We sell outdoor hobby goods online, and customers keep asking for a small camera drone that fits a jacket pocket or day bag.
We want a folding camera quadcopter with satellite positioning. Most returns of such goods come from parcel damage, broken propellers and battery mistakes.

1. Volume is 60,000 a year. Aircraft with battery should cost us no more than US$45 delivered.
2. Folded, with battery and propellers fitted, it must go into 165 × 110 × 70 mm, the pocket of our standard carton. It opens and folds by hand, and stays open in flight.
3. Ready to fly it should weigh under 250 g, so that most buyers avoid extra registration.
4. It must hover for 25 minutes on one charge.
5. The pilot tilts the camera from level to straight down in flight. Standing on flat ground, the camera must clear the ground by 5 mm at every angle.
6. It holds its place hands-off outdoors, including low over the ground.
7. It works with our 2.4 GHz handset and sends live pictures to a phone over 5 GHz Wi-Fi, both out to 250 m in the open.
8. The battery comes out without tools and charges from the USB Micro-B lead we already pack. Put in upside down, it must not make contact.
9. An open arm must survive a 10 N knock at its end, upward or sideways.
10. A customer must be able to change a damaged propeller with one hand tool, and see which one belongs where.
11. Lights must show at dusk which way the nose points.
12. It is used in dry weather, summer sun included.

## Design

## What 250 g and 25 minutes ask for

At 250 g each rotor carries about 0.61 N. A 135 mm rotor sweeps 0.0143 m², so ideal hover power is 0.61^1.5 / √(2 × 1.2 × 0.0143) = 2.6 W. A small plastic propeller needs perhaps 4.6 W at the shaft, and its motor about 8 W. Four motors and the electronics take 35 W.

Twenty-five minutes at 35 W is 14.6 Wh. Two 3.7 V, 2.5 Ah lithium polymer cells in series hold 18.5 Wh, so the flight uses 79% of the charge. One cell voltage would double the 18.5 A that full throttle could draw to 37 A, beyond a 20 A plug of this size.

The other load cases are 2 N of thrust per rotor on a fresh battery, and the 10 N knock at an arm's end.

## Folding 135 mm rotors into the carton

A folded front motor sits 132 mm behind the nose. In 165 mm that leaves 33 mm for a one-piece propeller lying along the arm, or 66 mm diameter. Ideal power rises as diameter falls, so the motors would take about 65 W, and even the whole charge would last only 16 minutes. Each rotor therefore has two hinged blades, which fold back along the arm.

All four arms at one height would lie side by side when folded. A second 21.6 mm motor pod on each flank would bring the width to about 140 mm. I put the front arms 23.6 mm above the rear ones instead. The rear pair folds forward first, and the front pair folds back above it. The folded craft is about 146 × 98 × 60 mm, with the width taken over the blades.

The price of two levels is a tight pass: the rear blade screws go under the body's shoulders with 0.2 mm to spare.

## Arms that stay open without a lock

Each arm turns on a 7 mm post of the lower shell. A wave washer presses it up with about 7 N against ribs in the top shell, so moulding tolerances do not become rattle. Thrust pushes the same way.

The main steady torque that can fold an arm is the motor's reaction, 0.018 N·m at peak. A stamped stainless leaf spring drops into one notch of the arm's barrel when open and another when folded. I estimate 0.15 N·m of hold. A screwed or levered lock would add pieces and a step for the customer.

The arms are ABS channels 11.5 mm wide and 12 mm deep, closed by a screwed cover. At the 8 mm deep neck, a 10 N knock on the pod's tip, 101 mm from the pivot, gives up to 0.89 N·m. With I near 240 mm⁴ and the edge 4.8 mm from the axis, that is about 18 MPa. Openings for wires will raise it; I estimate about 34 MPa, against a yield of about 40, which falls in summer heat. Glass-filled nylon would be stiffer, but ABS takes the body's paint and suits the price.

A rear arm stops on a buttress at most 13 mm from its pivot. A 10 N sideways knock on the pod's tip puts about 78 N on it.

## Rotors and motors

Brushed motors would be cheaper, but brushes wear and a worn motor is a return. I use bought 1503 brushless motors with direct drive. At 2,400 rpm/V the torque constant is 4.0 mN·m/A, so 4.5 A gives 18 mN·m. Hover needs 4.6 W / 838 rad/s = 5.5 mN·m at 8,000 rpm, against 9 rated. At 13,000 rpm the need grows to about 14.5.

The blades are 30% glass-filled nylon. At 13,000 rpm a 0.8 g blade pulls outward with about 50 N, which keeps it straight. Across the eye's 7.9 mm² that is 6 MPa. Each blade swings on a shoulder screw with a 1.5 mm hex socket. One raised pip marks clockwise blades and the covers under their motors, two pips anticlockwise ones.

## One tilting axis for the camera

A stabilised gimbal would give steadier pictures, but the mass and cost limits leave no room for its extra motors. A 2 g servo lies inside the camera pod and turns it through 90° in 1.5 s. An 8 g pod with its centre 10 mm off the axis needs 0.8 mN·m; the servo gives 15.

The pod's corner swings lowest at about 60° of tilt, 6.2 mm above the floor. Moulded belly feet set that height. The front arms' legs end 3.3 mm up and only catch the craft when it leans.

## A closed battery that fits one way

The pack slides in from the tail, under the flight board. Its ABS tub and lid are welded, so customers cannot reach the cells. A sprung tongue on top latches behind the top shell. Upside down, that tongue meets the end of the finger scoop 16 mm from home, while the contacts meet only in the last 5 mm.

A charging and protection board inside the pack carries the Micro-B socket and a 20 A fuse, and also balances the cells. Full throttle could draw 18.5 A from cells rated for 20 A, a thin margin, and an overloaded pack can burn. The flight board therefore holds the pack's current to 15 A, about three times that of hover. This costs some climb. The fuse suits cells and plug; one of 30 A would let both be overloaded by half.

## Sensing, aerials and wiring

The satellite and compass module stands under the hood, ahead of the battery leads, which are twisted to reduce their field. A camera in the belly watches the ground when the craft is low. The two strip aerials stand in the front legs, clear of the cells.

Three motor wires run in each arm, round the pivot and up through a slot in the barrel, with a loop for folding. They are soldered to the flight board, and silicone beads take the pull. That saves twelve contacts but makes an arm change a workshop job.

White nose lamps and blue front-arm lamps face forward to show the heading. A pilot behind the craft does not see them directly, so two red lamps shine aft through the top shell's tail. Their legs are soldered to the flight board, which saves wires and a lamp board; the pair weighs about 0.2 g.

## Making and closing it

At 60,000 a year, injection moulds pay for every plastic piece. Shells, arms and hidden frames are ABS; the nose bezel, camera fascia and lamp lenses are polycarbonate. A slide in the top shell's mould forms the two lamp holes in the tail. Two sizes of tapping screw hold the shells, covers, tray and camera together.

Arms, camera and battery are built as units. The lower shell takes the belly cover, camera, video module, battery plug and bezel, then the washers, arms and springs. Tray, flight board and satellite module follow from above, and the wires are soldered. Eight screws from below close the top shell; four of them run through the pivot posts. Blades and battery go on last.

## Check against the brief

- Cost of US$45: not costed; the bought units and mouldings have to be priced before release. Moulded ABS, a single tilt axis, soldered motor wires and stamped detents serve it.
- Folded size: met, about 146 × 98 × 60 mm in a pocket of 165 × 110 × 70.
- Opening and folding by hand: met, as 0.15 N·m of hold gives way to about 1.7 N at the motor.
- Staying open in flight: to be tested; estimated hold is eight times the motor's reaction.
- Under 250 g: missed on the present estimate. The budget was 220 g, but the pieces add up to about 250 g, and 255 g with wires. The two shells and the tray must lose at least 12 g in thinner walls. That makes 243 g and leaves 7 g for solder, parts on the boards and errors in the estimate; the first complete craft must be weighed. How thin they can go without weakening the arms' stops has to be worked out.
- 25 minutes: to be tested; calculated at 79% of the charge.
- Camera tilt: met, 0 to 90°. Ground clearance: met, 6.2 mm at the worst angle against 5.
- Holding position: to be tested.
- Range of 250 m: to be tested. The link to your handset is open too: I still need its radio protocol.
- Battery: met for removal, by a thumb on the tongue, and for the upside-down case, stopped 16 mm out when contact needs the last 5. Micro-B charging: to be tested; the charger's circuit, which must step 5 V up to 8.4 V, has to be worked out.
- 10 N knock: to be tested; the arm necks and the arms' stops are the weak spots. Their stress, with openings and in warm ABS, has to be calculated first, and the walls there thickened if it passes yield.
- Blade change: met with one hex key, and matching pips show each blade's place. The screws need fresh thread locker, so spare blades come with new screws that carry it dried on the thread.
- Lights: drawn to face ahead and behind, but how far they can be seen at dusk isn't shown; the lamps' brightness has to be chosen for it and tried. The red lamps' tips stand 2.6 mm inside the tail's face, behind 4 mm holes, so they show up to atan(2 / 2.6) = 38° off the line of the tail; the view from the sides is to be tested.
- Dry weather and summer sun: to be tested. There are no seals, and vents cool the board and battery.
- Parcel damage: not shown; the folded craft needs drop tests in your carton.

The 0.2 mm pass under the shoulders also needs checking on first mouldings. Before the moulds are cut, the tolerances of shell, arm and motor must be added up, and the pass widened if they exceed it.

The model below does not yet have the lighter shells and tray, and they hold up its release.

design.py (build123d, millimetres) builds the pieces and their assembly, and ends with product, the parts list, where each made piece names the folder of its shop programs. Its other words: bodies: what moves as one, the first standing still; joins: how the copies of a body hold; joints: a tree, each at 0 in the pose drawn; after: joints that move first; holds_by: the pair that keeps a setting, or hand, or load; flexible: thin and springy; stops: copies that meet at the end of a range; cables: drawn only; order: each copy with the way it comes from, and how far; show: about six seconds of the product at work; comes_out: pulls right out; in_place: wound, tied or threaded where it sits; limbs: a latch, tab or flap that bends as part of its piece; yearly: how many are made in a year; spec: the ratings, loads, sizes and flows of such a product; drives: what moves each axis; balances: it walks, flies, swims or balances. Part 1 of 3:

FILE: design.py
"""The nose points to -y, the craft's left to +x, and the origin lies on the floor amid the rotors."""

import math
from bisect import bisect
from collections import namedtuple
from functools import cache

from build123d import *


# Mouldings
WALL = 1.2
ROOF, HULL_WALL = 1.3, 1.1
THIN = 1.0  # hidden walls and ribs
DRAFT = 1.0
RIB_DRAFT = 0.8
SHUT_OFF = 3  # lean of the edges on which the mould's halves meet, but for the arms' stops and the cradle's arch
SIDES = (1, -1)

# Top skin: y, crown z, valley x and z, fender crest x and z, shoulder z, depth of its round, half width at the front seam
CANOPY = [
    (-92, 45.2, 14, 45, 22, 45.2, 45.2, 4, 26.5),
    (-86, 46.5, 14, 46.2, 22, 46.9, 47, 4.5, 28),
    (-80, 47.7, 14.5, 47.3, 22, 49.8, 50, 6, 29.8),
    (-74, 49.3, 15, 48.9, 22, 54.2, 53.4, 9, 31.6),
    (-68, 51, 15.5, 50.5, 22, 57.4, 55.9, 11, 33.2),
    (-58, 53.4, 16, 52.7, 22.5, 59.6, 57.8, 12, 35.2),
    (-48, 55.4, 16.5, 54.6, 23, 60.1, 58.5, 12, 36.4),
    (-41, 56.5, 17, 55.5, 23, 60.1, 58.6, 11, 36),
    (-32, 57.7, 16.5, 56.5, 21.5, 59.4, 58.2, 9, 31.5),
    (-24, 58.6, 15.5, 57.4, 19.5, 57.8, 56.8, 6, 25.4),
    (-18, 59.1, 14.5, 57.9, 18.5, 57, 55.9, 5, 23.2),
    (-4, 60, 14, 59, 18, 58, 56.7, 5, 23.2),
    (15, 59.5, 14, 58.5, 18, 57.6, 56.3, 5, 23.2),
    (33, 57.3, 14, 56.4, 18, 55.6, 54.4, 5, 23.2),
    (45, 54.6, 14, 54, 18, 53.4, 52.4, 5, 23.2),
    (55, 51, 14, 50.6, 18, 50.1, 49.2, 5, 23.2),
]
FLANK_LEAN, STATION = 5, 3
# Chin and shoulders of the lower skin: y, keel z, trough z, outer edge z
CHIN = [(-92, 40.8, 36, 36), (-88, 40.1, 35.2, 35), (-80, 37.8, 34.2, 34.2), (-68, 34.4, 34.4, 34.8), (-58, 34.4, 34.4, 35), (-17, 34.4, 34.4, 35)]
CHIN_Z = 34.4
CHIN_X = (8, 15.5, 20.5)
SEAM_FRONT, SEAM_REAR = 38.5, 26  # heights of the joint between the shells
SEAM_STEP = (-22, -10)
NOSE_Y, NOSE_Z, NOSE_RAKE = -89.4, 45, 6
NOSE_PLAN = [(15.5, 1.1, 10), (48, 21.5, 0)]  # x, set-back, radius
TAIL_Y, TAIL_LEAN, TAIL_R = 52, 4, 2.5
BELLY_Z = 6.5
# Hull and front bay: height, then half the plan as x, y, corner radius
HULL = [
    (BELLY_Z, [(13.4, -26.8, 2), (14.4, -22, 0), (14.6, -9, 0), (18.4, 2, 0), (18.4, 50.6, 2)]),
    (13.5, [(21, -27.2, 2), (22.2, -22, 0), (23.2, -10, 0), (23.7, 2, 0), (23.7, 51.6, TAIL_R)]),
    (39.5, [(22.1, -27.9, 2), (23.3, -22, 0), (25.5, -10, 0), (24.95, 2, 0), (24.95, 52.4, TAIL_R)]),
]
BAY = [
    (BELLY_Z, [(13.4, -58.2, 2), (15.4, -52, 3), (15.4, -23, 2)]),
    (9.5, [(14.4, -58.6, 2), (17.2, -52.2, 3), (17.2, -23, 2)]),
    (36.5, [(14.8, -59.2, 2), (17.7, -52.4, 3), (17.7, -23, 2)]),
]
LUG_PLAN = [(20, 20.2, 0), (40.6, 28.6, 6), (40.6, 43.4, 6), (20, 50.8, 0)]
LUG_TOP, LUG_BOTTOM, LUG_LEAN, LUG_R = 35, 11.5, 4, 1.8
# The buttress behind each lower lug, on which an open rear arm stops: plan, underside, and x and z of the step in its top
BUTTRESS, BUTTRESS_Z, BUTTRESS_STEP = [(40.3, 38, 0), (40.3, 48.6, 1), (33, 45, 0)], 13.5, (37.4, 21)

# Details of the top shell
SLOT_PITCH, SLOT_WIDTH, SLOT_Y, OUTER_SLOT_END = 3.3, 1.7, (-5, 34.5), 24.5
CORNER_SLOT = ((9.9, 27.5), (9.9, 33.6))
GILL_X, GILL_Y, GILL_PITCH, GILL_RAKE, GILL_DRIFT, GILLS = (13, 17.2), -4, 5.6, 2.8, 0.3, 7
BUTTON_Y, BUTTON_D, BUTTON_NECK, BUTTON_ROOT, BUTTON_SLOT = -27.5, 8.8, 4, -20.5, 0.6
PLUNGER_D, BUTTON_SCREW, BUTTON_TAB_Z, BUTTON_TAB_T = 2, (0, -12), 54.5, 1.7
SWITCH_HEIGHT, BUTTON_GAP, BUTTON_TRAVEL = 1.6, 0.3, 2.5  # the B3U-1000P closes 0.15 after the gap, within a stroke of 0.6
GROOVE_WIDTH, GROOVE_DEPTH = 0.5, 0.25
HOOD_LINE = [(0, -80.6), (12.6, -79.8), (19.2, -79.2)]
EYEBROW = [(19.3, -80.6, 1.2), (27.2, -77.8, 4.5), (28.8, -68.6, 2.8), (21.2, -67.4, 3.4)]

# Tapping screws and their bosses
SCREW_D, SCREW_LENGTH, PILOT, CLEAR, BOSS, WELL = 1.7, 5, 1.35, 2, 3.8, 3.7
SMALL_D, SMALL_LENGTH, SMALL_PILOT, SMALL_CLEAR, SMALL_BOSS, SMALL_WELL = 1.4, 4, 1.1, 1.7, 3.2, 3
POST_D, SPIGOT, SPIGOT_PLAY, LEAD_IN = 6, 2, 0.3, 0.4
PIVOT_D, SEAT_D, SEAT_T, PIVOT_SPIGOT_PLAY = 7, 10, 1.6, 0.2
NOSE_TOWER, WAIST_TOWER, WAIST_TOWER_FOOT = (27.5, -64, 46), (19.5, -24.5, 44), 9.8
WASHER_BORE, WASHER_D, WASHER_T, WASHER_FREE, WASHER_GAP, WAVES = 7.4, 9.8, 0.12, 0.75, 0.5, 3  # lifts an arm against the top shell with 7 N
END_PLAY = 0.15  # an arm sinks so far against its washer, then stands on three ribs
SEAM_TAB_X, SEAM_TAB_Y, SEAM_TAB_LAP = 22.9, (1, 10), 3

# Feet and belly
FRONT_FOOT = [(BELLY_Z + 3.2, (12.1, 15.5, -55.8, -43.6)), (0, (13.2, 15, -54.8, -47))]
REAR_FOOT = [(BELLY_Z + 0.6, (14.4, 17.4, 36, 47)), (0, (15.2, 17, 38.5, 46))]
HATCH, BELLY_PLATE, BELLY_SCREWS = (-9, 9, -50.5, -30.5), (-11.8, 11.8, -57, -23), [(0, -53.6), (0, -27)]
BOSS_HEIGHT = 5.6
VIDEO_Y, VIDEO_Z, VIDEO_SIZE, VIDEO_SCREW_X = -40.5, 14.5, (29, 21, 1), 12
FLOW_SIZE, FLOW_HEIGHT, FLOW_LENS = 8, 4, 5
RAIL_X, RAIL_Y, SCOOP_Y = 11.5, (-12, 51), 41
BELLY_VENT_X, BELLY_VENT_Y, BELLY_VENT_WIDTH = range(-8, 9, 4), [(-5, 13), (18, 36)], 2.4  # cool the battery

# Arms. Each is drawn along +x from its pivot, underside on z = 0, and folds toward +y
Arm = namedtuple("Arm", "pivot z sweep fold reach middle root rise step flare hand")
FRONT = Arm((27, -45), 37.3, -18, 108, 87.7, -2.5, (1.2, 9.2), (13.5, 17), (16.5, 20.5), 7.5, 1)
REAR = Arm((31, 35.5), 13.7, 26, 117, 90.3, 0, (4, 12), (18, 25), None, None, -1)
ARM_WIDTH, ARM_DEPTH = 11.5, 12
BARREL_D, BARREL_WALL, PIVOT_PLAY = 18, 1.6, 0.2
SEAT_RIB_END = {FRONT: 7.5, REAR: 8.7}
HUB_RIBS, HUB_BRIDGES, BRIDGE_Z = (165, 215, 270), (20, 70), 3.6  # the wires pass under the bridges
NECK_WALL, NECK_TAPER, SPINE_T = 1.8, (22, 34), 1.6
BRACE_T, BRACE_Z = 0.9, 4.1
BRACE_X = {FRONT: (22, 30, 38, 47.5, 57.5, 66, 74, 80), REAR: (26, 37, 49.5, 62, 74, 83)}
WIRE_Z, WIRE_LANE = 2.6, 3.2
POD_D, POD_HEIGHT, POD_OFFSET, POD_RAMP, POD_BLEND = 21.6, 8.5, 4.9, (11.5, 7.5), 3
DECK_Z, RECESS_D, SHAFT_ROOM = 6.8, 19, 5.4
WIRE_SLOT_R, WIRE_SLOT_ARC, WIRE_SLOT_WIDTH = 6.2, (110, 30), 2.1
LEAD_ANGLE, LEAD_SLOT = 150, (4.2, 9, 3.6)
LEG_LENGTH, LEG_TURN, LEG_BLEND = 34, -10, 1.5  # the craft stands on its belly feet, and the legs catch it when it leans
# z, inner and outer face from the motor, half width
LEG = [(5.7, 7.2, 12.1, 4.1), (5.2, 7.2, 12.5, 4.5), (0, 7.3, 13.5, 4.6), (0.6 - LEG_LENGTH, 8.8, 11.8, 4.1), (-LEG_LENGTH, 9.2, 11.4, 3.7)]
LEG_HOLLOW = [(DECK_Z - WALL, 9.4, 2.3), (0, 10.1, 2.4), (-LEG_LENGTH - 1, 10.6, 2.9)]
WINDOW_X, WINDOW_LENGTH, WINDOW_HEIGHT, WINDOW_R = 48.3, 25.4, 6.2, 0.6
COVER_START, COVER_SCREW_X, COVER_SCREW_Y, COVER_WELL_Z, FIT = 9, (30, 71), -1.5, 2.7, 0.1
ARM_BOARD, ARM_BOARD_Z, ARM_BOARD_HOLE, ARM_BOARD_PADS = (-9.5, 8.5, -4, 4), 7.2, (5.5, 0), [(-7.6, 1.2), (-7.6, -1.2)]
LAMP_BOARD_T = 0.8

# Detent leaf springs, 30 N/mm on free ends, which hold an open or a folded arm with about 0.15 N m
LEAF_LENGTH, LEAF_HEIGHT, LEAF_T, LEAF_SPAN = 26, 7.4, 0.4, 23
LEAF_BEND_R, LEAF_ANGLE, LEAF_FLANK = 1.6, 40, 0.6
NOTCH_D, NOTCH_DEPTH, LEAF_PRELOAD = 4.1, 0.45, 0.5
LEAF_NOSE = (2 * LEAF_BEND_R + LEAF_T) * (1 - math.cos(math.radians(LEAF_ANGLE))) + LEAF_FLANK * math.sin(math.radians(LEAF_ANGLE))
LEAF_BACK = BARREL_D / 2 - NOTCH_DEPTH - LEAF_PRELOAD + LEAF_NOSE + LEAF_T
LEAF_LIFT, LEAF_SLOT, LEAF_END_ROOM = 0.5, 1, 0.3

# 1503 motors, from the underside of the base
BELL_D, BELL_Z, BELL_WALL, BAR_Z, BAR_WIDTH = 19.5, (2.2, 9.2), 0.6, (7.8, 10.2), 4.6
BASE_D, BASE_T, TUBE_D, TUBE_TOP, BOLT_CIRCLE, BOLT_D = 15, 2, 6.4, 7.6, 11, 1.6
SHAFT_D, BEARING_D, BEARING_WIDTH = 2, 5, 2.5  # MR52
CLIP_GROOVE, CLIP_D, CLIP_T = 1.5, 4, 0.4  # DIN 6799
STATOR_D, STATOR_Z, SLOTS, POLES, AIR_GAP, END_TURN = 15.6, (3.1, 6.1), 9, 12, 0.2, 0.6
BOLT_ANGLES = (60, 180, 300)  # from the leads

# Blades: distance from the pivot, leading and trailing edge, pitch angle, thickness
BLADE = [(2.4, 1.8, -1.8, 0, 1.8), (7, 3, -3, 7, 1.6), (14, 5.2, -6.6, 12, 1.3), (22, 6.2, -8.6, 17, 1.15), (36, 5.6, -7.6, 13, 1.05),
         (50, 3.8, -5.8, 10, 1), (58, 1.8, -4.8, 9, 0.95), (62, -1, -4.2, 8, 0.9)]
# The aerofoil between its tapered trailing edge and its round nose: share of the chord, fullness over the least wall
AEROFOIL = [(0.45, 0.8), (0.7, 1), (0.88, 0.2)]
TRAILING_EDGE, EDGE_TAPER, BLADE_WALL, BLADE_NOSE, BLADE_CAMBER, BLADE_SECTIONS = 0.3, 1.4, 0.84, (0.97, 0.5), 0.03, 16
PIP_D, PIP_HEIGHT, PIP_PITCH, CW_PIPS, CCW_PIPS = 1.4, 0.3, 2.6, 1, 2  # a blade has as many pips as the cover under its motor
BLADE_PIVOT, EYE_D, EYE_T = 5.5, 6.8, 2.2
SHOULDER_D, SHOULDER_LENGTH, BLADE_THREAD, BLADE_THREAD_LENGTH, BLADE_HEAD, BLADE_HEAD_T = 3, 2.4, 2, 2.4, 5, 1.1
BLADE_SOCKET, BLADE_SOCKET_DEPTH = 1.5, 1
STOW_SPLAY, BLADE_SWING = 3, (-139.5, 137.5)
BLADE_PARK = 48  # angle of the blades to the x axis

# Nose lamps
BEZEL_BACK = (0.5, 1.9)
EYE_X, EYE_Z, CUP_D, CUP_FLOOR = 23, 41.2, 7.8, -78.3
LED_D, LED_FLANGE = 3, 1
NOSE_BOARD_Y = CUP_FLOOR + WALL + LED_FLANGE
NOSE_BOARD, NOSE_BOARD_PADS = (-27, 27, -3, 3), [(-14.8, 0), (-12.4, 0)]
BEZEL_SCREW, BEZEL_TAB_Z = (6, -80.5), 42.2

# Camera. The pod is drawn about its tilt axis (x), looking along +z
TILT_Y, TILT_Z = -69, 22
POD = [(0, 13.5, 8.5, 1.6), (9, 13.2, 8.3, 3), (13.4, 12.1, 7.8, 4), (14, 11.5, 7.3, 3.6)]  # z, half width, half height, corner
FASCIA, FASCIA_R, FASCIA_Z = (-10.2, 10.2, -6, 6), 2.4, 13
LENS_X, LENS_D = 5.2, 7.6
MODULE_SIZE, MODULE_Z = 8.5, (5.8, FASCIA_Z - WALL)
SERVO = (-11.6, 0.8, -3.1, 3.1, -3.1, 10.2)
OUTPUT_D, OUTPUT_FLAT, OUTPUT_END, OUTPUT_PLAY = 3, 1.2, -15, 0.15
CASE_SCREWS, CASE_SLOT = [(-5, 5.7), (-5, -5.7)], (2.2, 9.6)
TRUNNION_D, TRUNNION_X = 5.4, 11.8
CHEEK_X, CHEEK_R, CAP_STEPS = (13.8, 19), 8.3, [(7.5, 20.8), (6.4, 23.4)]
CRADLE_SCREW = (16.5, 6.6)

# Battery, tray and boards
PACK, PACK_Z, PACK_R = (-18, 18, -20, 55), (12.5, 36.5), 2
PACK_MID = sum(PACK_Z) / 2
PACK_PLAY, PACK_STOP_X, PACK_STOP_Z = 0.25, (15.2, 16.6), 30
PACK_LEAD_IN, GRIP_LIP = 0.6, 3
DIRECTOR, WELD = (0.4, 0.45, 0.05), (0.1, THIN, THIN)  # the lid's weld bead as moulded and as melted: height, width at root and at tip
TUB_RIM = PACK_Z[1] - THIN - WELD[0]
CELL, CELL_T, PAD_T = (-16.4, 16.4, -8.2, 53.4), 10.2, 2.3
STACK_MID = PACK_Z[0] + THIN + CELL_T
TAB_X, TAB_WIDTH, TAB_T, TAB_JOG, TAB_SLOT = 8, 5, 0.2, 0.9, (5.8, 0.8)
INSULATOR, INSULATOR_T, INSULATOR_SLOT = (-16, 16, -10, 10), 0.3, (8, 3)
PAD, PAD_X = (-3, 3, 2, 36), 11
THERMISTOR, THERMISTOR_T, THERMISTOR_X, THERMISTOR_WIRE = (-1.8, 1.8, -6, 0), 0.5, -6, 0.4
THERMISTOR_PADS = [(THERMISTOR_X + side, 9.2) for side in SIDES]
LATCH_WIDTH, LATCH_T, LATCH_FOOT, LATCH_ROOT, LATCH_TIP, LATCH_TRAVEL = 16, 1.7, 25, 33, 56, 5.5
LATCH_PEG, LATCH_PEG_D, THUMB_RIDGE = (4.5, 28.5), 2, 2.4
CATCH_Y, CATCH_Z = (49.3, 50.2), 40.2
BARB_LENGTH, BARB_LAP, BARB_ROOM = 3.4, 1, 0.6  # the barb leans aft while it is pressed down, and needs this room to rise before the catch
BARB_Y = (CATCH_Y[0] - BARB_ROOM - BARB_LENGTH, CATCH_Y[0] - BARB_ROOM)
PACK_BOARD, PACK_BOARD_Y, BOARD_T = (-16.4, 16.4, -10.9, 10.9), -12.7, 1
SOCKET_X, SOCKET_SIZE, CONTACT_PITCH, CONTACT = -4, (12, 5), 2.5, (0.5, 3, 4)
USB_X, USB_MOUTH = 9.3, (8.4, 3.8)  # USB Micro-B
# The lower cell's minus and plus, then the upper cell's
CELL_PADS = [(side * TAB_X, STACK_MID - PACK_MID + row * ((CELL_T + TAB_SLOT[1] - TAB_T) / 2 + TAB_JOG)) for side, row in ((-1, -1), (1, -1), (1, 1), (-1, 1))]
PLUG_DEPTH, PLUG_EAR, PLUG_GUSSET, PLUG_WEB_Z = 5, 8, (-29, -9), 15
TRAY_Z = PACK_Z[1] + 0.3
TRAY_END, TRAY_NECK, TRAY_WINDOW, TRAY_SCREWS = 46, 15.5, (-12.8, 12.8, -35, -20.5), [(21.1, -5), (21.1, 16)]
TRAY_VENT_X, TRAY_VENTS, TRAY_ARCHES = 11.5, [(-15, -7), (-3, 14), (18, 60)], [(-16.5, -9), (-1, 12), (20, 39)]
FORK_X, FORK_Y, FORK_Z, FORK_GAP = 13.7, -37.5, (49, 53), 1.8
PEDESTAL, PEDESTAL_Z, PEDESTAL_SCREW, PEDESTAL_WINDOW = (-10, 10, -58, -36.5), 44, (0, -62), 12
GPS_Y, GPS_SIZE, PATCH_SIZE, TAPE_T = -46.8, 21, 18, 1
BOARD_Z, BOARD_PLAN, BOARD_HOLES = 42, [(15.5, -33.5, 1), (15.5, -20, 1), (18, -20, 1), (18, 41, 1)], [(14.8, -16.5), (14.8, 37.8)]
BATTERY_PADS = [(SOCKET_X - CONTACT_PITCH, -22.5), (SOCKET_X + CONTACT_PITCH, -22.5)]
PHASE_X, PHASE_Y, PHASE_PITCH = 15.3, {FRONT: -6, REAR: 27}, 2.5
LAMP_X, LAMP_Y, LAMP_PITCH = 13, -22.8, 2.4
LAMP_PADS = [(LAMP_X, LAMP_Y + k * LAMP_PITCH / 2) for k in (-1, 1)]
BEAD_WIDTH, BEAD_HEIGHT = 3, 2
TAIL_LAMP, TAIL_HOLE_D = (11, 43, BOARD_Z + BOARD_T + 0.25), 4  # the lamps' legs lie on the flight board
BAROMETER, BAROMETER_FOAM, FOAM_R = (-13.2, 6.6), (5, 3), 1
GPS_SOCKET, VIDEO_SOCKET, SERVO_SOCKET, NOSE_SOCKET, RADIO_SOCKET = (5.3, -28.6), (10.6, -29.4), (-5.3, -29.4), (-10.6, -29.4), (-7, 38)
FLOW_SOCKET, COAX_SOCKET = (-1, 8.5), (7, 0)  # on the video module
ANTENNA, ANTENNA_T, ANTENNA_Z = (24, 3.6), 0.3, -20
PHASE_WIRE, LAMP_WIRE, POWER_WIRE, COAX, POWER_TWISTS = 0.9, 0.6, 1.6, 0.8, 1.5
# Each wire's place in an arm's loom, sideways and up
PHASE_LAY, COAX_LAY, LAMP_LAY = [(-0.45, 0), (-0.45, 0.9), (0.45, 0)], (0.45, 0.9), [(-0.35, 1.65), (0.35, 1.65)]


def slope(angle):
    return math.tan(math.radians(angle))


def polar(radius, angle, centre=(0, 0)):
    return centre[0] + radius * math.cos(math.radians(angle)), centre[1] + radius * math.sin(math.radians(angle))


def pairs(*places):
    """Each place on the left, then on the right."""
    return [(side * x, *rest) for x, *rest in places for side in SIDES]


def whole(half):
    """A symmetric outline from its half at +x."""
    return [*half, *[(-x, *rest) for x, *rest in reversed(half) if x]]


def row_at(rows, at):
    """The row at a station, on smooth curves that never overshoot the given rows."""
    rates = [[(v - u) / (b[0] - a[0]) for u, v in zip(a, b)] for a, b in zip(rows, rows[1:])]
    slopes = [rates[0], *([2 * p * q / (p + q) if p * q > 0 else 0 for p, q in zip(a, b)] for a, b in zip(rates, rates[1:])), rates[-1]]
    k = min(max(bisect([row[0] for row in rows], at) - 1, 0), len(rows) - 2)
    h = rows[k + 1][0] - rows[k][0]
    t = (at - rows[k][0]) / h
    return [(1 + 2 * t) * (1 - t) ** 2 * a + t * (1 - t) ** 2 * h * p + t * t * (3 - 2 * t) * b + t * t * (t - 1) * h * q
            for a, b, p, q in zip(rows[k], rows[k + 1], slopes[k], slopes[k + 1])][1:]


def inward(corners):
    """The inward normal of each side of an anticlockwise outline."""
    return [Vector(a[1] - b[1], b[0] - a[0]).normalized() for a, b in zip(corners, [*corners[1:], corners[0]])]


def inset(corners, by):
    """An anticlockwise outline of (x, y, radius) with its sides moved in, all alike or each by its own amount."""
    normals, moved = inward(corners), []
    amounts = by if isinstance(by, list) else [by] * len(corners)
    for k, (x, y, *radius) in enumerate(corners):
        m, n, a, b = normals[k - 1], normals[k], amounts[k - 1], amounts[k]
        step = (m * a + n * b) / (1 + m.dot(n))
        r = max(radius[0] - a * math.copysign(1, m.cross(n).Z), 0.2) if any(radius) else 0
        moved.append((x + step.X, y + step.Y, r))
    return moved


def outline(corners, z=0):
    """A closed wire through (x, y) or (x, y, corner radius)."""
    points, turns = [Vector(c[0], c[1], z) for c in corners], []
    for k, (point, corner) in enumerate(zip(points, corners)):
        if any(corner[2:]):
            back, on = (points[k - 1] - point).normalized(), (points[(k + 1) % len(points)] - point).normalized()
            half, r = math.acos(back.dot(on)) / 2, corner[2]
            turns.append([point + back * r / math.tan(half), point + (back + on).normalized() * (r / math.sin(half) - r), point + on * r / math.tan(half)])
        else:
            turns.append([point])
    edges = []
    for turn, following in zip(turns, [*turns[1:], turns[0]]):
        if len(turn) == 3:
            edges.append(Edge.make_three_point_arc(*turn))
        edges.append(Edge.make_line(turn[-1], following[0]))
    return Wire(edges)


def rectangle(x0, x1, y0, y1, r=0):
    (x0, x1), (y0, y1) = sorted((x0, x1)), sorted((y0, y1))
    return [(x1, y0, r), (x1, y1, r), (x0, y1, r), (x0, y0, r)]


def prism(corners, root, tip, draft=RIB_DRAFT, true_at=None):
    """An outline drawn along z, narrowing from root to tip. It has its true size at the tip, or at true_at."""
    if not draft:
        return Solid.extrude(Face(outline(corners, root)), (0, 0, tip - root))
    true_at, way = tip if true_at is None else true_at, math.copysign(slope(draft), tip - root)
    return Solid.make_loft([outline(inset(corners, (z - true_at) * way), z) for z in sorted((root, tip))], ruled=True)


def block(x0, x1, y0, y1, root, tip, draft=RIB_DRAFT, r=0):
    return prism(rectangle(x0, x1, y0, y1, r), root, tip, draft)


def post(at, d, root, tip, draft=RIB_DRAFT):
    """A round boss or core pin along z, d across at its tip."""
    plane, height = Plane((*at, root), z_dir=(0, 0, tip - root)), abs(tip - root)
    return Solid.make_cone(d / 2 + height * slope(draft), d / 2, height, plane) if draft else Solid.make_cylinder(d / 2, height, plane)


def across(corners, x0, x1):
    """An outline of (y, z) drawn along x."""
    return Solid.extrude(Plane.YZ.offset(x0) * Face(outline(corners)), (x1 - x0, 0, 0))


def along(corners, y0, y1):
    """An outline of (x, z) drawn along y."""
    return Solid.extrude(Plane.XZ.offset(-y0) * Face(outline(corners)), (0, y1 - y0, 0))


def rib_line(section, y, wall, lean=0):
    """A spline section from its control outline, moved in by a wall, and leaning forward about the rear seam."""
    corners = section(y)
    rates = [Vector(b) - Vector(a) for a, b in zip(section(y - 0.5), section(y + 0.5))]
    corners = inset(corners, [wall * math.hypot(1, n.dot(a + b) / 2) for n, a, b in zip(inward(corners), rates, [*rates[1:], rates[0]])])
    poles = [Vector(x, y - (z - SEAM_REAR) * slope(lean), z) for x, z, _ in corners]
    spans = len(poles) - 2
    return Wire([Edge.make_bspline(poles, [0, 0, *range(spans + 1), spans, spans], 2), Edge.make_line(poles[-1], poles[0])])


def canopy_section(y):
    crown, valley_x, valley_z, crest_x, crest_z, shoulder, drop, half = row_at(CANOPY, y)
    flank = [(half - (z - SEAM_FRONT) * slope(FLANK_LEAN), z) for z in (SEAM_REAR - 4, shoulder - drop, shoulder)]
    return whole([*flank, (crest_x, crest_z), (valley_x + (crest_x - valley_x) / 3, valley_z + (crest_z - valley_z) / 3), (valley_x, valley_z),
                  (valley_x * 0.8, valley_z + (crown - valley_z) / 3), (valley_x * 0.4, crown)])


def chin_section(y):
    keel, trough, edge = row_at(CHIN, y)
    half = row_at(CANOPY, y)[-1]
    flank = [(half + (z - SEAM_FRONT) * slope(3), z) for z in (edge, 41.5, 50)]
    return whole([(-x, z) for x, z in reversed([*zip(CHIN_X, (keel, keel, trough)), *flank])])


def nose_cut(back=0):
    """All that lies behind the raked, swept face of the nose."""
    wires = []
    for z in (0, 70):
        y = NOSE_Y + back + (NOSE_Z - z) * slope(NOSE_RAKE)
        wires.append(outline(whole([(0, y, 120), *[(x, y + dy, r) for x, dy, r in NOSE_PLAN], (48, 70, 0)]), z))
    return Solid.make_loft(wires, ruled=True)


@cache
def canopy(wall=0):
    """The top skin with its rounded tail, open at the nose; with a wall, the room inside."""
    r = TAIL_R - wall
    wires = [rib_line(canopy_section, y, wall, TAIL_LEAN * max(y / TAIL_Y, 0) ** 2) for y in range(CANOPY[0][0], TAIL_Y - 5, STATION)]
    wires.append(rib_line(canopy_section, TAIL_Y - TAIL_R - 1.4, wall, TAIL_LEAN))
    wires += [rib_line(canopy_section, TAIL_Y - TAIL_R + back, TAIL_R - out, TAIL_LEAN) for out, back in (polar(r, angle) for angle in (0, 26, 52, 78))]
    return Solid.make_loft(wires)


def hood(wall):
    """The front of the top skin."""
    return Solid.make_loft([rib_line(canopy_section, y, wall) for y in range(CANOPY[0][0], -55, STATION)])


@cache
def chin(wall=0):
    return Solid.make_loft([rib_line(chin_section, y, wall) for y in range(CHIN[0][0], SEAM_STEP[0], STATION)])


def hull(levels, wall=0):
    """A faceted part of the belly, or the room inside it."""
    (z0, floor), (z1, bilge), (z2, rim) = levels
    rows = [(z0 + wall, floor, wall * 0.6), (z1 + wall * 0.4, bilge, wall), (z2 + wall, rim, wall)]
    return Solid.make_loft([outline(inset(whole(half), [wall if abs(n.Y) > 0.99 else by for n in inward(whole(half))]), z) for z, half, by in rows], ruled=True)


@cache
def lugs(end, wall=0):
    """The upper or the lower pair of rear lugs, from the seam to that end."""
    way = math.copysign(1, end - SEAM_REAR)
    with BuildPart() as pair:
        add(prism(inset(whole(LUG_PLAN), wall), SEAM_REAR - way * (1 + wall), end - way * wall, LUG_LEAN if way > 0 else DRAFT, SEAM_REAR))
        fillet(pair.faces().sort_by(Axis.Z)[-1 if way > 0 else 0].edges(), LUG_R - wall)
    return pair.part.solid()


def below_seam():
    return across([(-130, SEAM_FRONT), *zip(SEAM_STEP, (SEAM_FRONT, SEAM_REAR)), (100, SEAM_REAR), (100, -40), (-130, -40)], -80, 80)


def arm_place(arm, side):
    return Pos(side * arm.pivot[0], arm.pivot[1], arm.z) * Rot(0, 0, 90 + side * (arm.sweep - 90))


def on_arm(arm, side, x, y, z=0):
    """A place on an arm of either hand."""
    return arm_place(arm, side) * Pos(x, y * side * arm.hand, z)


def stop_line(arm, side, z):
    """Two points in plan on the face of an open arm that meets the shell."""
    y = arm.middle - ARM_WIDTH / 2 + (z - arm.z) * slope(DRAFT) - 0.02
    return [tuple(on_arm(arm, side, x, y).position)[:2] for x in (0, 25)]


def anticlockwise(corners):
    return corners if sum(a[0] * b[1] - b[0] * a[1] for a, b in zip(corners, [*corners[1:], corners[0]])) > 0 else corners[::-1]


def post_top(arm):
    return arm.z + arm.root[1]


def seat_top(arm):
    return arm.z + arm.root[0] - WASHER_GAP


def towers():
    """The eight hollow posts through which the shells are screwed together."""
    return pairs(*[(*arm.pivot, post_top(arm)) for arm in (FRONT, REAR)], NOSE_TOWER, WAIST_TOWER)


def bore(at, mouth, floor, d):
    return post(at, d, mouth, floor, 0)


def pilot(at, mouth, floor, d=PILOT):
    """The drafted, cored hole for a tapping screw."""
    return post(at, d - 2 * (abs(floor - mouth) - 2) * slope(RIB_DRAFT), mouth, floor)


def mouth_lead_in(z, way):
    """The chamfer on the upper or lower edge of the battery's mouth."""
    start = TAIL_Y - 1.4
    return across([(start - 1, z - way), (start + 2, z - way), (start + 2, z + 2 * way)], PACK[0] + FIT, PACK[1] - FIT)


def top_openings():
    """Where the front arms, the battery, its latch and the light of the tail lamps pass the top shell."""
    cuts = [block(PACK[0] - PACK_PLAY, PACK[1] + PACK_PLAY, TRAY_END, 100, SEAM_REAR - 2, PACK_Z[1] + PACK_PLAY, SHUT_OFF), mouth_lead_in(PACK_Z[1] + PACK_PLAY, 1),
            block(-LATCH_WIDTH / 2 - 0.5, LATCH_WIDTH / 2 + 0.5, TRAY_END, 100, SEAM_REAR, CATCH_Z, SHUT_OFF)]
    for side in SIDES:
        inner, outer = stop_line(FRONT, side, SEAM_FRONT)
        sweep = anticlockwise([inner, outer, (outer[0], -19.5), (side * 19, -19.5), (side * 19, inner[1])])
        cuts.append(prism(sweep, SEAM_REAR, FRONT.z + FRONT.root[1] + 0.3, DRAFT, SEAM_FRONT))
        cuts.append(block(side * 19.5, side * 45, -30, -19.9, SEAM_REAR, FRONT.z + ARM_DEPTH + 0.4, SHUT_OFF))
        cuts.append(Plane.XZ * post((side * TAIL_LAMP[0], TAIL_LAMP[2]), TAIL_HOLE_D, -TAIL_Y - 1, 3.5 - TAIL_Y))
    return cuts


def lower_openings():
    """Where the four arms and the battery pass the lower shell."""
    cuts = [block(PACK[0] - FIT, PACK[1] + FIT, TRAY_END, 100, SEAM_REAR + 2, PACK_Z[0] - FIT, SHUT_OFF), mouth_lead_in(PACK_Z[0] - FIT, -1)]
    for side in SIDES:
        inner, outer = stop_line(FRONT, side, FRONT.z - 6)
        cuts.append(prism(anticlockwise([inner, outer, (outer[0], -15), (side * 18, -15), (side * 18, inner[1])]), 52, FRONT.z - 0.4, SHUT_OFF))
        inner, outer = stop_line(REAR, side, REAR.z + REAR.root[0])
        cuts.append(prism(anticlockwise([inner, outer, (outer[0], 15), (side * 24.6, 15), (side * 24.6, inner[1])]), SEAM_REAR + 3, REAR.z + REAR.root[0] - 0.2, DRAFT))
        cuts.append(block(side * BUTTRESS_STEP[0], side * 44, REAR.pivot[1], TAIL_Y, SEAM_REAR + 2, BUTTRESS_STEP[1], SHUT_OFF))
    return cuts


def slot(a, b, width):
    """The outline of a round-ended slot between two centres."""
    run = (Vector(b) - Vector(a)).normalized() * width / 2
    out, a, b = Vector(run.Y, -run.X), Vector(a), Vector(b)
    return Face(Wire([Edge.make_line(a + out, b + out), Edge.make_three_point_arc(b + out, b + run, b - out),
                      Edge.make_line(b - out, a - out), Edge.make_three_point_arc(a - out, a - run, a + out)]))


def roof_slots():
    """The grille, and the keyhole for the power button."""
    with BuildSketch() as slots:
        with Locations((0, BUTTON_Y)):
            Circle(BUTTON_D / 2 + BUTTON_SLOT)
            Rectangle(BUTTON_NECK + 2 * BUTTON_SLOT, BUTTON_ROOT - BUTTON_Y, align=(Align.CENTER, Align.MIN))
        for k in range(-3, 4):
            add(slot((k * SLOT_PITCH, SLOT_Y[0] + SLOT_WIDTH / 2), (k * SLOT_PITCH, (OUTER_SLOT_END if abs(k) == 3 else SLOT_Y[1]) - SLOT_WIDTH / 2), SLOT_WIDTH))
        for side in SIDES:
            add(slot(*[(side * x, y) for x, y in CORNER_SLOT], SLOT_WIDTH))
            for k in range(GILLS):
                y = GILL_Y + k * GILL_PITCH
                add(slot((side * GILL_X[0], y), (side * (GILL_X[1] - k * GILL_DRIFT), y + GILL_RAKE), SLOT_WIDTH))
    return slots.sketch


def nose_grooves():
    """The panel line across the hood, and the oval on each fender."""
    with BuildPart() as grooves:
        with BuildSketch(Plane.XY.offset(NOSE_Z)):
            add(Face(outline(inset(EYEBROW, -GROOVE_WIDTH))))
            add(Face(outline([*[(x, y - GROOVE_WIDTH / 2) for x, y in HOOD_LINE], *[(x, y + GROOVE_WIDTH / 2) for x, y in reversed(HOOD_LINE)]])))
            add(Face(outline(EYEBROW)), mode=Mode.SUBTRACT)
            mirror(about=Plane.YZ)
        extrude(amount=20)
        add(hood(GROOVE_DEPTH), mode=Mode.SUBTRACT)
    return grooves.part


def leaf_x(arm):
    return arm.pivot[0] - LEAF_BACK


def leaf_z(arm):
    return arm.z + arm.root[0] + LEAF_LIFT


def leaf_slot():
    """The slot for a detent spring along x; its back wall, on y = 0, has a lead-in that bends the leaf as it is pushed down."""
    half = LEAF_LENGTH / 2 + LEAF_END_ROOM
    return block(-half, half, 0, LEAF_SLOT, LEAF_HEIGHT, 0).fuse(across([(0, LEAF_HEIGHT - 2.4), (0, LEAF_HEIGHT), (-0.8, LEAF_HEIGHT)], -half, half))


def web(at, side, turn, start, end, roof, edge):
    """A rib that hangs from a roof, along a radius of a tower or hub."""
    return Pos(side * at[0], at[1]) * Rot(0, 0, 90 + side * (turn - 90)) * block(start, end, -THIN / 2, THIN / 2, roof, edge, 0.5)


def seam_tab(side, y):
    """A rib on the lower shell's flank, whose sloped nose guides the top shell's wall and keeps it flush."""
    tip = SEAM_REAR + SEAM_TAB_LAP
    profile = [(0, LUG_BOTTOM), (0.8, SEAM_REAR), (0, SEAM_REAR), (-FIT, (SEAM_REAR + tip) / 2), (-0.6, tip), (-1.5, tip), (-1.7, LUG_BOTTOM)]
    return along([(side * (SEAM_TAB_X + out), z) for out, z in profile], y - 1, y + 1) & block(-30, 30, y - THIN / 2, y + THIN / 2, LUG_BOTTOM, tip, 0.5)


def make_top_shell():
    with BuildPart() as inside:
        for x, y, top in towers():
            boss = post((x, y), BOSS, LUG_TOP - WALL / 2 if y == REAR.pivot[1] else 62, top - SPIGOT)
            add(boss.chamfer(LEAD_IN, None, boss.edges().sort_by(Axis.Z)[:1]))
        for side in SIDES:
            for turn, end in ((0, 11), (90, SEAT_D / 2)):  # crossed ribs bear on the barrels, and lead a knock on an arm into the outer wall
                front, rear = (web(arm.pivot, side, arm.sweep + turn, -SEAT_D / 2, end, 62, post_top(arm)) for arm in (FRONT, REAR))
                add([front, rear & lugs(LUG_TOP, WALL / 2)])
            add(web(NOSE_TOWER, side, 44, -4.2, 9, 62, NOSE_TOWER[2] + 0.2))  # backs the front arm's stop
            add(post((side * leaf_x(FRONT), FRONT.pivot[1] - 9), PLUNGER_D, 62, leaf_z(FRONT) + LEAF_HEIGHT + 0.3))  # keeps a front detent spring down
        add(post(BUTTON_SCREW, SMALL_BOSS, 62, BUTTON_TAB_Z))
        add(block(-LATCH_WIDTH / 2, LATCH_WIDTH / 2, *CATCH_Y, CATCH_Z + 9, CATCH_Z, 0.5))  # the catch for the battery's barb
        add(block(-45, 45, -75, 0, NOSE_Z, 64, 0).cut(canopy(WALL / 2)), mode=Mode.SUBTRACT)
    with BuildPart() as shell:
        add([canopy(), lugs(LUG_TOP)])
        add((Pos(0, 0, WALL - ROOF) * canopy(WALL)).fuse(lugs(LUG_TOP, WALL)), mode=Mode.SUBTRACT)
        add(nose_cut(), mode=Mode.INTERSECT)
        add([below_seam(), *top_openings()], mode=Mode.SUBTRACT)
        extrude(Plane.XY.offset(52) * roof_slots(), amount=10, dir=(0, 0, 1), mode=Mode.SUBTRACT)
        add(nose_grooves(), mode=Mode.SUBTRACT)
        add(inside.part)
        add([pilot((x, y), top - SPIGOT, top + 7) for x, y, top in towers()], mode=Mode.SUBTRACT)
        add(pilot(BUTTON_SCREW, BUTTON_TAB_Z, BUTTON_TAB_Z + 3.8, SMALL_PILOT), mode=Mode.SUBTRACT)
    return shell.part


def roof_z(y):
    """The height of the roof's tangent at the power button."""
    here, next_to = (row_at(CANOPY, BUTTON_Y + step)[0] for step in (0, 1))
    return here + (next_to - here) * (y - BUTTON_Y)


def make_power_button():
    """A cap flush with the roof."""
    front, back, (_, y) = BUTTON_Y - BUTTON_D, BUTTON_ROOT - 0.2, BUTTON_SCREW
    side_view = [(front, roof_z(front) - WALL), (back - 1.5, roof_z(back - 1.5) - WALL), (back - WALL, BUTTON_TAB_Z - BUTTON_TAB_T), (y + 3, BUTTON_TAB_Z - BUTTON_TAB_T),
                 (y + 3, BUTTON_TAB_Z), (back + 0.1, BUTTON_TAB_Z), (back, roof_z(back)), (front, roof_z(front))]
    with BuildPart() as button:
        add([post((0, BUTTON_Y), BUTTON_D, BUTTON_TAB_Z + 1, 60, 0), block(-BUTTON_NECK / 2, BUTTON_NECK / 2, BUTTON_Y, y + 2.5, BUTTON_TAB_Z - 2, 60)])
        add(across(side_view, -BUTTON_D, BUTTON_D), mode=Mode.INTERSECT)
        add(post((0, BUTTON_Y), PLUNGER_D, roof_z(BUTTON_Y) - WALL / 2, BOARD_Z + BOARD_T + SWITCH_HEIGHT + BUTTON_GAP))
        add(bore(BUTTON_SCREW, BUTTON_TAB_Z, BUTTON_TAB_Z - BUTTON_TAB_T, SMALL_CLEAR), mode=Mode.SUBTRACT)
    return button.part


@cache
def belly(wall=0):
    """The lower skin: chin, front bay, battery hull and lugs."""
    with BuildPart() as skin:
        add([*[hull(levels, wall * HULL_WALL / WALL) for levels in (HULL, BAY)], lugs(LUG_BOTTOM, wall)])
        add(chin(wall))
    return skin.part.solid()


def is_pivot(y):
    return y in (FRONT.pivot[1], REAR.pivot[1])


def wells(wall=0):
    """The screw wells in the posts of the lower shell, or with a wall the posts themselves."""
    grow = wall / WALL
    cones = [post((x, y), WELL + ((PIVOT_D if is_pivot(y) else POST_D) - WELL) * grow, 0, top - (SPIGOT + WALL) * (1 - grow)) for x, y, top in towers()]
    for arm in (FRONT, REAR):
        cones += [post(at, PIVOT_D + (SEAT_D - PIVOT_D) * grow, 0, seat_top(arm) - SEAT_T * (1 - grow)) for at in pairs(arm.pivot)]
    return cones


def finger_scoop(wall=0):
    """Opens the tail between the rails, so that a finger reaches the battery's lip."""
    return prism(rectangle(-RAIL_X + 0.2 - wall, RAIL_X - 0.2 + wall, SCOOP_Y - wall, 70, 2 + wall), BELLY_Z - 1, PACK_Z[0] - (FIT if wall else 0), SHUT_OFF)


def plug_gusset(x, y):
    """Braces a post of the battery plug fore and aft."""
    ahead, aft = PLUG_GUSSET
    top, rail = PACK_MID - SOCKET_SIZE[1] / 2 - 0.5, PACK_Z[0] - 0.5
    side_view = [(ahead, BELLY_Z), (aft, BELLY_Z), (aft - 1, rail), (y, rail), (y, top), (y - BOSS / 2 - 0.5, top), (ahead + 0.3, rail)]
    return across(side_view, x - 1, x + 1) & block(x - THIN / 2, x + THIN / 2, ahead - 1, aft + 1, BELLY_Z, top)


def plug_screws():
    return [(SOCKET_X + side * PLUG_EAR, PACK[2] - PLUG_DEPTH / 2) for side in SIDES]


def cradle_screws():
    return pairs((CRADLE_SCREW[0], TILT_Y + CRADLE_SCREW[1]))


def lower_limit():
    """All under the seam, and the bridge of the nose, which rises above it."""
    return below_seam().fuse(block(-EYE_X, EYE_X, -120, -72, SEAM_FRONT - 1, NOSE_Z, 5))


def make_lower_shell():
    floor, plug_y = BELLY_Z + WALL, plug_screws()[0][1]
    bosses = [*[(at, floor, BELLY_Z + BOSS_HEIGHT) for at in BELLY_SCREWS], *[(at, floor, VIDEO_Z) for at in pairs((VIDEO_SCREW_X, VIDEO_Y))],
              *[(at, floor + 2, PACK_MID - SOCKET_SIZE[1] / 2) for at in plug_screws()], (PEDESTAL_SCREW, CHIN_Z + WALL, PEDESTAL_Z - THIN),
              *[(at, BEZEL_TAB_Z - 3.4, BEZEL_TAB_Z) for at in pairs(BEZEL_SCREW)]]
    with BuildPart() as inside:
        add(wells(WALL))
        add([post(at, BOSS, low - 4, top) for at, low, top in bosses])
        add([plug_gusset(*at) for at in plug_screws()])
        add(block(-PACK_STOP_X[0] - 0.5, PACK_STOP_X[0] + 0.5, plug_y - THIN / 2, plug_y + THIN / 2, BELLY_Z, PLUG_WEB_Z))
        add(finger_scoop(THIN))  # its end wall stops the latch of a pack that is upside down, before the contacts meet
        for side in SIDES:
            add(block(side * RAIL_X, side * (RAIL_X + THIN), *RAIL_Y, BELLY_Z, PACK_Z[0] - FIT))
            add(block(*(side * x for x in PACK_STOP_X), WAIST_TOWER[1], PACK[2], BELLY_Z, PACK_STOP_Z))  # stops the battery short of its plug's body
            add([block(side * (x - BOSS / 2), side * (x + BOSS), y - 1.7, y + 1.7, BELLY_Z, SEAM_REAR, r=1.5) for x, y in TRAY_SCREWS])
            add(block(side * 17.9, side * 18.9, -31.2, -26.8, CHIN_Z - 0.5, WAIST_TOWER[2] - 1))  # closes the view into the shoulder
            add([seam_tab(side, y) for y in SEAM_TAB_Y])
            for arm in (FRONT, REAR):
                add([web(arm.pivot, side, turn, WASHER_D / 2 + FIT / 2, SEAT_RIB_END[arm], arm.z - 4, arm.z + arm.root[0] - END_PLAY) for turn in range(0, 360, 120)])
                for end in SIDES:  # pockets for the ends of the detent springs; the last one joins the tail's wall
                    y = arm.pivot[1]
                    back = TAIL_Y if arm is REAR and end > 0 else y + end * (LEAF_LENGTH / 2 + 1.5)
                    add(block(side * (leaf_x(arm) - 1.5), side * (leaf_x(arm) + 2.1), y + end * LEAF_SPAN / 2, back, BELLY_Z, leaf_z(arm) + LEAF_HEIGHT - 1))
        add(lower_limit().cut(belly(WALL / 2)), mode=Mode.SUBTRACT)
    with BuildPart() as shell:
        add(belly())
        for side in SIDES:
            x, y, _ = WAIST_TOWER
            add(post((side * x, y), POST_D + 1.1, CHIN_Z + 1, WAIST_TOWER_FOOT))
            add([Solid.make_loft([outline(rectangle(side * x0, side * x1, y0, y1, 0.7), z) for z, (x0, x1, y0, y1) in foot]) for foot in (FRONT_FOOT, REAR_FOOT)])
            add(prism(anticlockwise([(side * x, y, r) for x, y, r in BUTTRESS]), SEAM_REAR + 1, BUTTRESS_Z, DRAFT, BUTTRESS_STEP[1]))
        add(belly(WALL), mode=Mode.SUBTRACT)
        add(nose_cut(), mode=Mode.INTERSECT)
        add(lower_limit(), mode=Mode.INTERSECT)
        add(lower_openings(), mode=Mode.SUBTRACT)
        add(inside.part)
        add(wells(), mode=Mode.SUBTRACT)
        holes = [block(*HATCH, floor + 1, BELLY_Z - 1, 0, 2), *[bore(at, CHIN_Z - 1, CHIN_Z + 2, CLEAR) for at in cradle_screws()], cable_port(), finger_scoop()]
        for x, y, top in towers():
            socket = BOSS + (PIVOT_SPIGOT_PLAY if is_pivot(y) else SPIGOT_PLAY)
            holes += [bore((x, y), top, top - SPIGOT - 2, CLEAR), post((x, y), socket, top + 1, top - SPIGOT), post((x, y), socket, top + FIT, top - LEAD_IN, 45)]
        holes += [pilot(at, BELLY_Z - 1, top - THIN) if at in BELLY_SCREWS else pilot(at, top, max(low, top - SCREW_LENGTH), SMALL_PILOT if top == BEZEL_TAB_Z else PILOT)
                  for at, low, top in bosses]
        holes += [pilot(at, SEAM_REAR, SEAM_REAR - SCREW_LENGTH) for at in pairs(*TRAY_SCREWS)]
        holes += [Solid.extrude(slot((x, y0), (x, y1), BELLY_VENT_WIDTH), (0, 0, floor)) for x in BELLY_VENT_X for y0, y1 in BELLY_VENT_Y]
        for arm in (FRONT, REAR):
            holes += [Pos(side * leaf_x(arm), arm.pivot[1], leaf_z(arm)) * Rot(0, 0, -90 * side) * leaf_slot() for side in SIDES]
        add(holes, mode=Mode.SUBTRACT)
    return shell.part


def cable_port(start=-62):
    """The camera's leads enter the front bay here."""
    return along(rectangle(*CASE_SLOT, TILT_Z - 2, TILT_Z + 2, 1), start, -56.5)


def make_belly_cover():
    with BuildPart() as cover:
        add(block(*BELLY_PLATE, BELLY_Z, BELLY_Z - WALL, 10, 3))
        lip = inset(rectangle(*HATCH, 2), 0.15)
        add(prism(lip, BELLY_Z, BELLY_Z + WALL, 0))
        add(prism(inset(lip, WALL), BELLY_Z, BELLY_Z + WALL, 0), mode=Mode.SUBTRACT)
        with BuildSketch(Plane.XY.offset(BELLY_Z)):
            with Locations((0, VIDEO_Y)):
                Rectangle(FLOW_SIZE + 2.7, FLOW_SIZE + 2.7)
                Rectangle(FLOW_SIZE + 0.3, FLOW_SIZE + 0.3, mode=Mode.SUBTRACT)
        extrude(amount=2)
        with BuildSketch(Plane.XY.offset(BELLY_Z)):
            with Locations((0, VIDEO_Y)):
                Circle(FLOW_LENS / 2 + 0.2)
                with GridLocations(7.4, 14, 2, 2):
                    SlotOverall(5.6, 1.4)
            with Locations(BELLY_SCREWS):
                Circle(CLEAR / 2)
        extrude(amount=-WALL, mode=Mode.SUBTRACT)
    return cover.part


def tray_screws():
    return [*[(x, y, SEAM_REAR + WALL) for x, y in pairs(*TRAY_SCREWS)], (*PEDESTAL_SCREW, PEDESTAL_Z)]


def tunnel(wall, past=0):
    half = PACK[1] + PACK_PLAY + wall
    return block(-half, half, PACK[2] - past, TRAY_END + past, SEAM_REAR - bool(past), TRAY_Z + wall)


def pedestal(wall=0):
    return prism(inset(rectangle(*PEDESTAL, 2), wall), TRAY_Z - wall, PEDESTAL_Z - wall, 3)


def ear_window():
    """Opens the pedestal under its screw ear, so that the core draws straight out."""
    return block(-4, 4, -100, PEDESTAL[2] + 3, SEAM_REAR, PEDESTAL_Z - THIN, 3)


def tray_arches():
    """Open the tunnel's walls between the screw ears."""
    return [block(-40, 40, *ends, SEAM_REAR - 1, TRAY_Z - 2, SHUT_OFF) for ends in TRAY_ARCHES]


def wire_fork(side):
    """Holds a front arm's loom clear of the shells' waist post."""
    floor, top = FORK_Z
    x, half = side * FORK_X, FORK_GAP / 2
    return block(x - half - BRACE_T, x + half + BRACE_T, FORK_Y - WALL / 2, FORK_Y + WALL / 2, TRAY_Z, top, 0.5).cut(block(x - half, x + half, FORK_Y - 2, FORK_Y + 2, top + 1, floor))

def make_tray():
    x, y = PEDESTAL_SCREW
    with BuildPart() as tray:
        add([tunnel(THIN), pedestal(), block(-TRAY_NECK, TRAY_NECK, PEDESTAL[3] - 6, PACK[2] + 1, TRAY_Z, TRAY_Z + THIN, 0)])
        add(block(x - 4, x + 4, y - 3, PEDESTAL[2] + 0.9, PEDESTAL_Z - THIN, PEDESTAL_Z, 0))
        add([post(at, BOSS, TRAY_Z, BOARD_Z) for at in pairs(*BOARD_HOLES)])
        for side in SIDES:
            add([block(side * (TRAY_NECK - 1.3), side * (TRAY_NECK - 0.3), PEDESTAL[3] - 5, BOARD_HOLES[0][1], TRAY_Z, TRAY_Z + 3.4), wire_fork(side)])
            ears = [*[(y - 3, y + 3) for _, y in TRAY_SCREWS], (TRAY_END - 6, TRAY_END - 1)]  # the last keeps a rear detent spring down
            add([block(side * 19, side * 22.8, *ear, SEAM_REAR, SEAM_REAR + WALL, 0) for ear in ears])
            extrude([Pos(0, 0, SEAM_REAR) * slot((side * x, y), (side * (x + 3), y), CLEAR) for x, y in TRAY_SCREWS], amount=WALL, dir=(0, 0, 1), mode=Mode.SUBTRACT)
        add([tunnel(0, 1), pedestal(THIN), ear_window(), block(*TRAY_WINDOW, TRAY_Z - 1, TRAY_Z + 2, 0, 1.5)], mode=Mode.SUBTRACT)
        add([bore(PEDESTAL_SCREW, PEDESTAL_Z, TRAY_Z, CLEAR), *[pilot(at, BOARD_Z, TRAY_Z) for at in pairs(*BOARD_HOLES)]], mode=Mode.SUBTRACT)
        add([block(-TRAY_VENT_X, TRAY_VENT_X, *ends, TRAY_Z - 1, TRAY_Z + 2, 0, 2) for ends in TRAY_VENTS], mode=Mode.SUBTRACT)  # the battery's latch runs in the last
        add([*tray_arches(), bore((0, GPS_Y), PEDESTAL_Z - THIN, PEDESTAL_Z, PEDESTAL_WINDOW)], mode=Mode.SUBTRACT)
    return tray.part


def lamp_cups(wall=0):
    """The dished recesses round the nose lamps, or with a wall their backs."""
    r, depth = CUP_D / 2 + wall, CUP_FLOOR + wall
    profile = Face(outline([(0, NOSE_Y - 3), (r + 0.3, NOSE_Y - 3), (r, depth, 1.2 + wall), (0, depth)]))
    return [Pos(side * EYE_X, 0, EYE_Z) * Solid.revolve(profile, 360, Axis.Y) for side in SIDES]


def make_nose_bezel():
    front, back = BEZEL_BACK
    x, y = BEZEL_SCREW
    with BuildPart() as bezel:
        add(block(-34, 34, NOSE_Y - 1, -72, 32, 52, 0))
        add(nose_cut(back), mode=Mode.SUBTRACT)
        add(lamp_cups(WALL))
        add(nose_cut(front), mode=Mode.INTERSECT)
        add(Pos(0, 0, WALL - ROOF) * hood(WALL + FIT), mode=Mode.INTERSECT)
        add(chin(WALL + FIT), mode=Mode.INTERSECT)
        add(lamp_cups(), mode=Mode.SUBTRACT)
        for side in SIDES:
            add(Plane.XZ * bore((side * EYE_X, EYE_Z), 70, 90, LED_D + FIT), mode=Mode.SUBTRACT)
            add(Plane.XZ * block(side * (x - 3), side * (x + 3), BEZEL_TAB_Z + 0.04, BEZEL_TAB_Z + WALL - 0.04, -NOSE_Y - 2.2, -y - 2))  # forked tab
            extrude(Pos(0, 0, BEZEL_TAB_Z - 1) * slot((side * x, y - 0.3), (side * x, y + 3), SMALL_CLEAR), amount=3, dir=(0, 0, 1), mode=Mode.SUBTRACT)
    return bezel.part


def motor_at(arm):
    return arm.reach, arm.middle - POD_OFFSET


def motor_bolts(arm):
    return [polar(BOLT_CIRCLE / 2, LEAD_ANGLE + angle, motor_at(arm)) for angle in BOLT_ANGLES]


def cover_screws(arm):
    return [(x, arm.middle + COVER_SCREW_Y) for x in COVER_SCREW_X]


def under_arm(arm, lift=0):
    """All that lies below an arm's underside, which rises toward the root."""
    return along([(-60, -80), (160, -80), (160, lift), (arm.rise[1], lift), (arm.rise[0], arm.root[0] + lift), (-60, arm.root[0] + lift)], -70, 70)


def pod_blend(arm, wall):
    """Rounds the corner between the pod and the face from which it stands out."""
    (x, y), near = motor_at(arm), arm.middle - ARM_WIDTH / 2
    centre = (x - math.sqrt((POD_D / 2 + POD_BLEND) ** 2 - (y - near + POD_BLEND) ** 2), near - POD_BLEND)
    corner = prism([centre, (x, y), (x, arm.middle), (centre[0], arm.middle)], -1, POD_HEIGHT - wall, 0)
    return corner.cut(post(centre, 2 * (POD_BLEND + wall) + FIT, ARM_DEPTH, -2, DRAFT))


def arm_body(arm, wall=0):
    """Barrel, beam and motor pod, run on below the underside; with a wall, the room inside."""
    near, far = arm.middle - ARM_WIDTH / 2, arm.middle + ARM_WIDTH / 2
    (neck, beam), more = NECK_TAPER, (NECK_WALL / WALL - 1) * wall
    sides = [(neck, near + more), (beam, near), (arm.reach, near), (arm.reach, far), (beam, far), (neck, far - more)]
    plan = [(0, near + more), *(sides if wall else sides[2:4]), *([(15, far - more), (3, arm.flare - more)] if arm.flare else [(0, far - more)])]
    step = [(arm.step[1], ARM_DEPTH), (arm.step[0], arm.root[1])] if arm.step else []
    ridge = [(arm.reach + 5, POD_HEIGHT), (arm.reach - POD_RAMP[1], POD_HEIGHT), (arm.reach - POD_RAMP[0], ARM_DEPTH), *step, (-5, arm.root[1])]
    bell_room = [(0, DECK_Z - wall), (RECESS_D / 2 + wall - 0.1, DECK_Z - wall), (RECESS_D / 2 + wall, POD_HEIGHT - wall),
                 (BELL_D / 2 + 0.6 + wall, POD_HEIGHT - wall), (BELL_D / 2 + 1.8 + wall, ARM_DEPTH + 1), (0, ARM_DEPTH + 1)]
    with BuildPart() as body:
        add(prism(inset(plan, wall), -1, ARM_DEPTH + 1, DRAFT, 0))
        add(along(inset([(-5, -5), (arm.reach + 5, -5), *ridge], wall), -20, 20), mode=Mode.INTERSECT)
        if not wall:
            fillet([edge for edge in body.edges() if edge.center().Z > POD_HEIGHT - 0.1 and abs(edge.tangent_at(0.5).Y) < 0.5], 0.6)
        add(post((0, 0), BARREL_D - 0.1 - 2 * wall * BARREL_WALL / WALL, -1, arm.root[1] - wall, DRAFT))
        add([post(motor_at(arm), POD_D - 0.3 - 2 * wall, -1, POD_HEIGHT - wall, DRAFT), pod_blend(arm, wall)])
        add(Pos(motor_at(arm)) * Solid.revolve(Plane.XZ * Face(outline(bell_room)), 360, Axis.Z), mode=Mode.SUBTRACT)
    return body.part


def window_outline():
    half = WINDOW_LENGTH / 2
    return whole([(half + (WINDOW_HEIGHT + 1) * slope(SHUT_OFF), -1, 0), (half, WINDOW_HEIGHT, WINDOW_R)])


def lamp_window():
    near = FRONT.middle - ARM_WIDTH / 2
    return Pos(WINDOW_X, 0) * along(window_outline(), near - 2, near + WALL + 0.4)


def leg_place():
    return Pos(motor_at(FRONT)) * Rot(0, 0, LEG_TURN)


def leg_hollow(wall=0):
    return leg_place() * Solid.make_loft([outline(rectangle(3, out + wall, -half - wall, half + wall, 0.6), z) for z, out, half in LEG_HOLLOW], ruled=True)


def brace(a, b, edge, thick=BRACE_T):
    """A rib between two points in plan, which hangs from an arm's roof."""
    run = Vector(b) - Vector(a)
    return Plane(Vector(a), run, (0, 0, 1)) * block(0, run.length, -thick / 2, thick / 2, ARM_DEPTH, edge)


def arm_ribs(arm):
    """Spokes and a spine tie the hub to the beam, and a zigzag of braces keeps the beam from twisting."""
    floor, half = arm.root[0], (ARM_WIDTH - WALL) / 2
    knees = [(x, arm.middle - half * (-1) ** k) for k, x in enumerate(BRACE_X[arm])]
    cover_room = under_arm(arm, THIN + FIT) & along([(SEAT_D / 2, -1), (arm.reach, -1), polar(arm.reach, 16, (SEAT_D / 2, floor)), (SEAT_D / 2, floor)], -20, 20)
    with BuildPart() as ribs:
        add([brace(a, b, BRACE_Z - THIN) for a, b in zip(knees, knees[1:])])
        add(under_arm(arm, BRACE_Z), mode=Mode.SUBTRACT)
        for turns, edge in ((HUB_RIBS, WALL), (HUB_BRIDGES, BRIDGE_Z)):
            add([brace(polar(PIVOT_D / 2, turn), polar(BARREL_D, turn), floor + edge, WALL) for turn in turns])
        add(brace((0, COVER_SCREW_Y), cover_screws(arm)[0], 0, SPINE_T).cut(under_arm(arm), cover_room, *cover_wells(arm, THIN + FIT)))
        if arm is FRONT:
            add(block(WINDOW_X + ARM_BOARD[0] - 0.3, WINDOW_X + ARM_BOARD[1] + 0.3, -20, 20, 0, ARM_BOARD_Z), mode=Mode.SUBTRACT)
        add(arm_body(arm, WALL / 2), mode=Mode.INTERSECT)
    return ribs.part
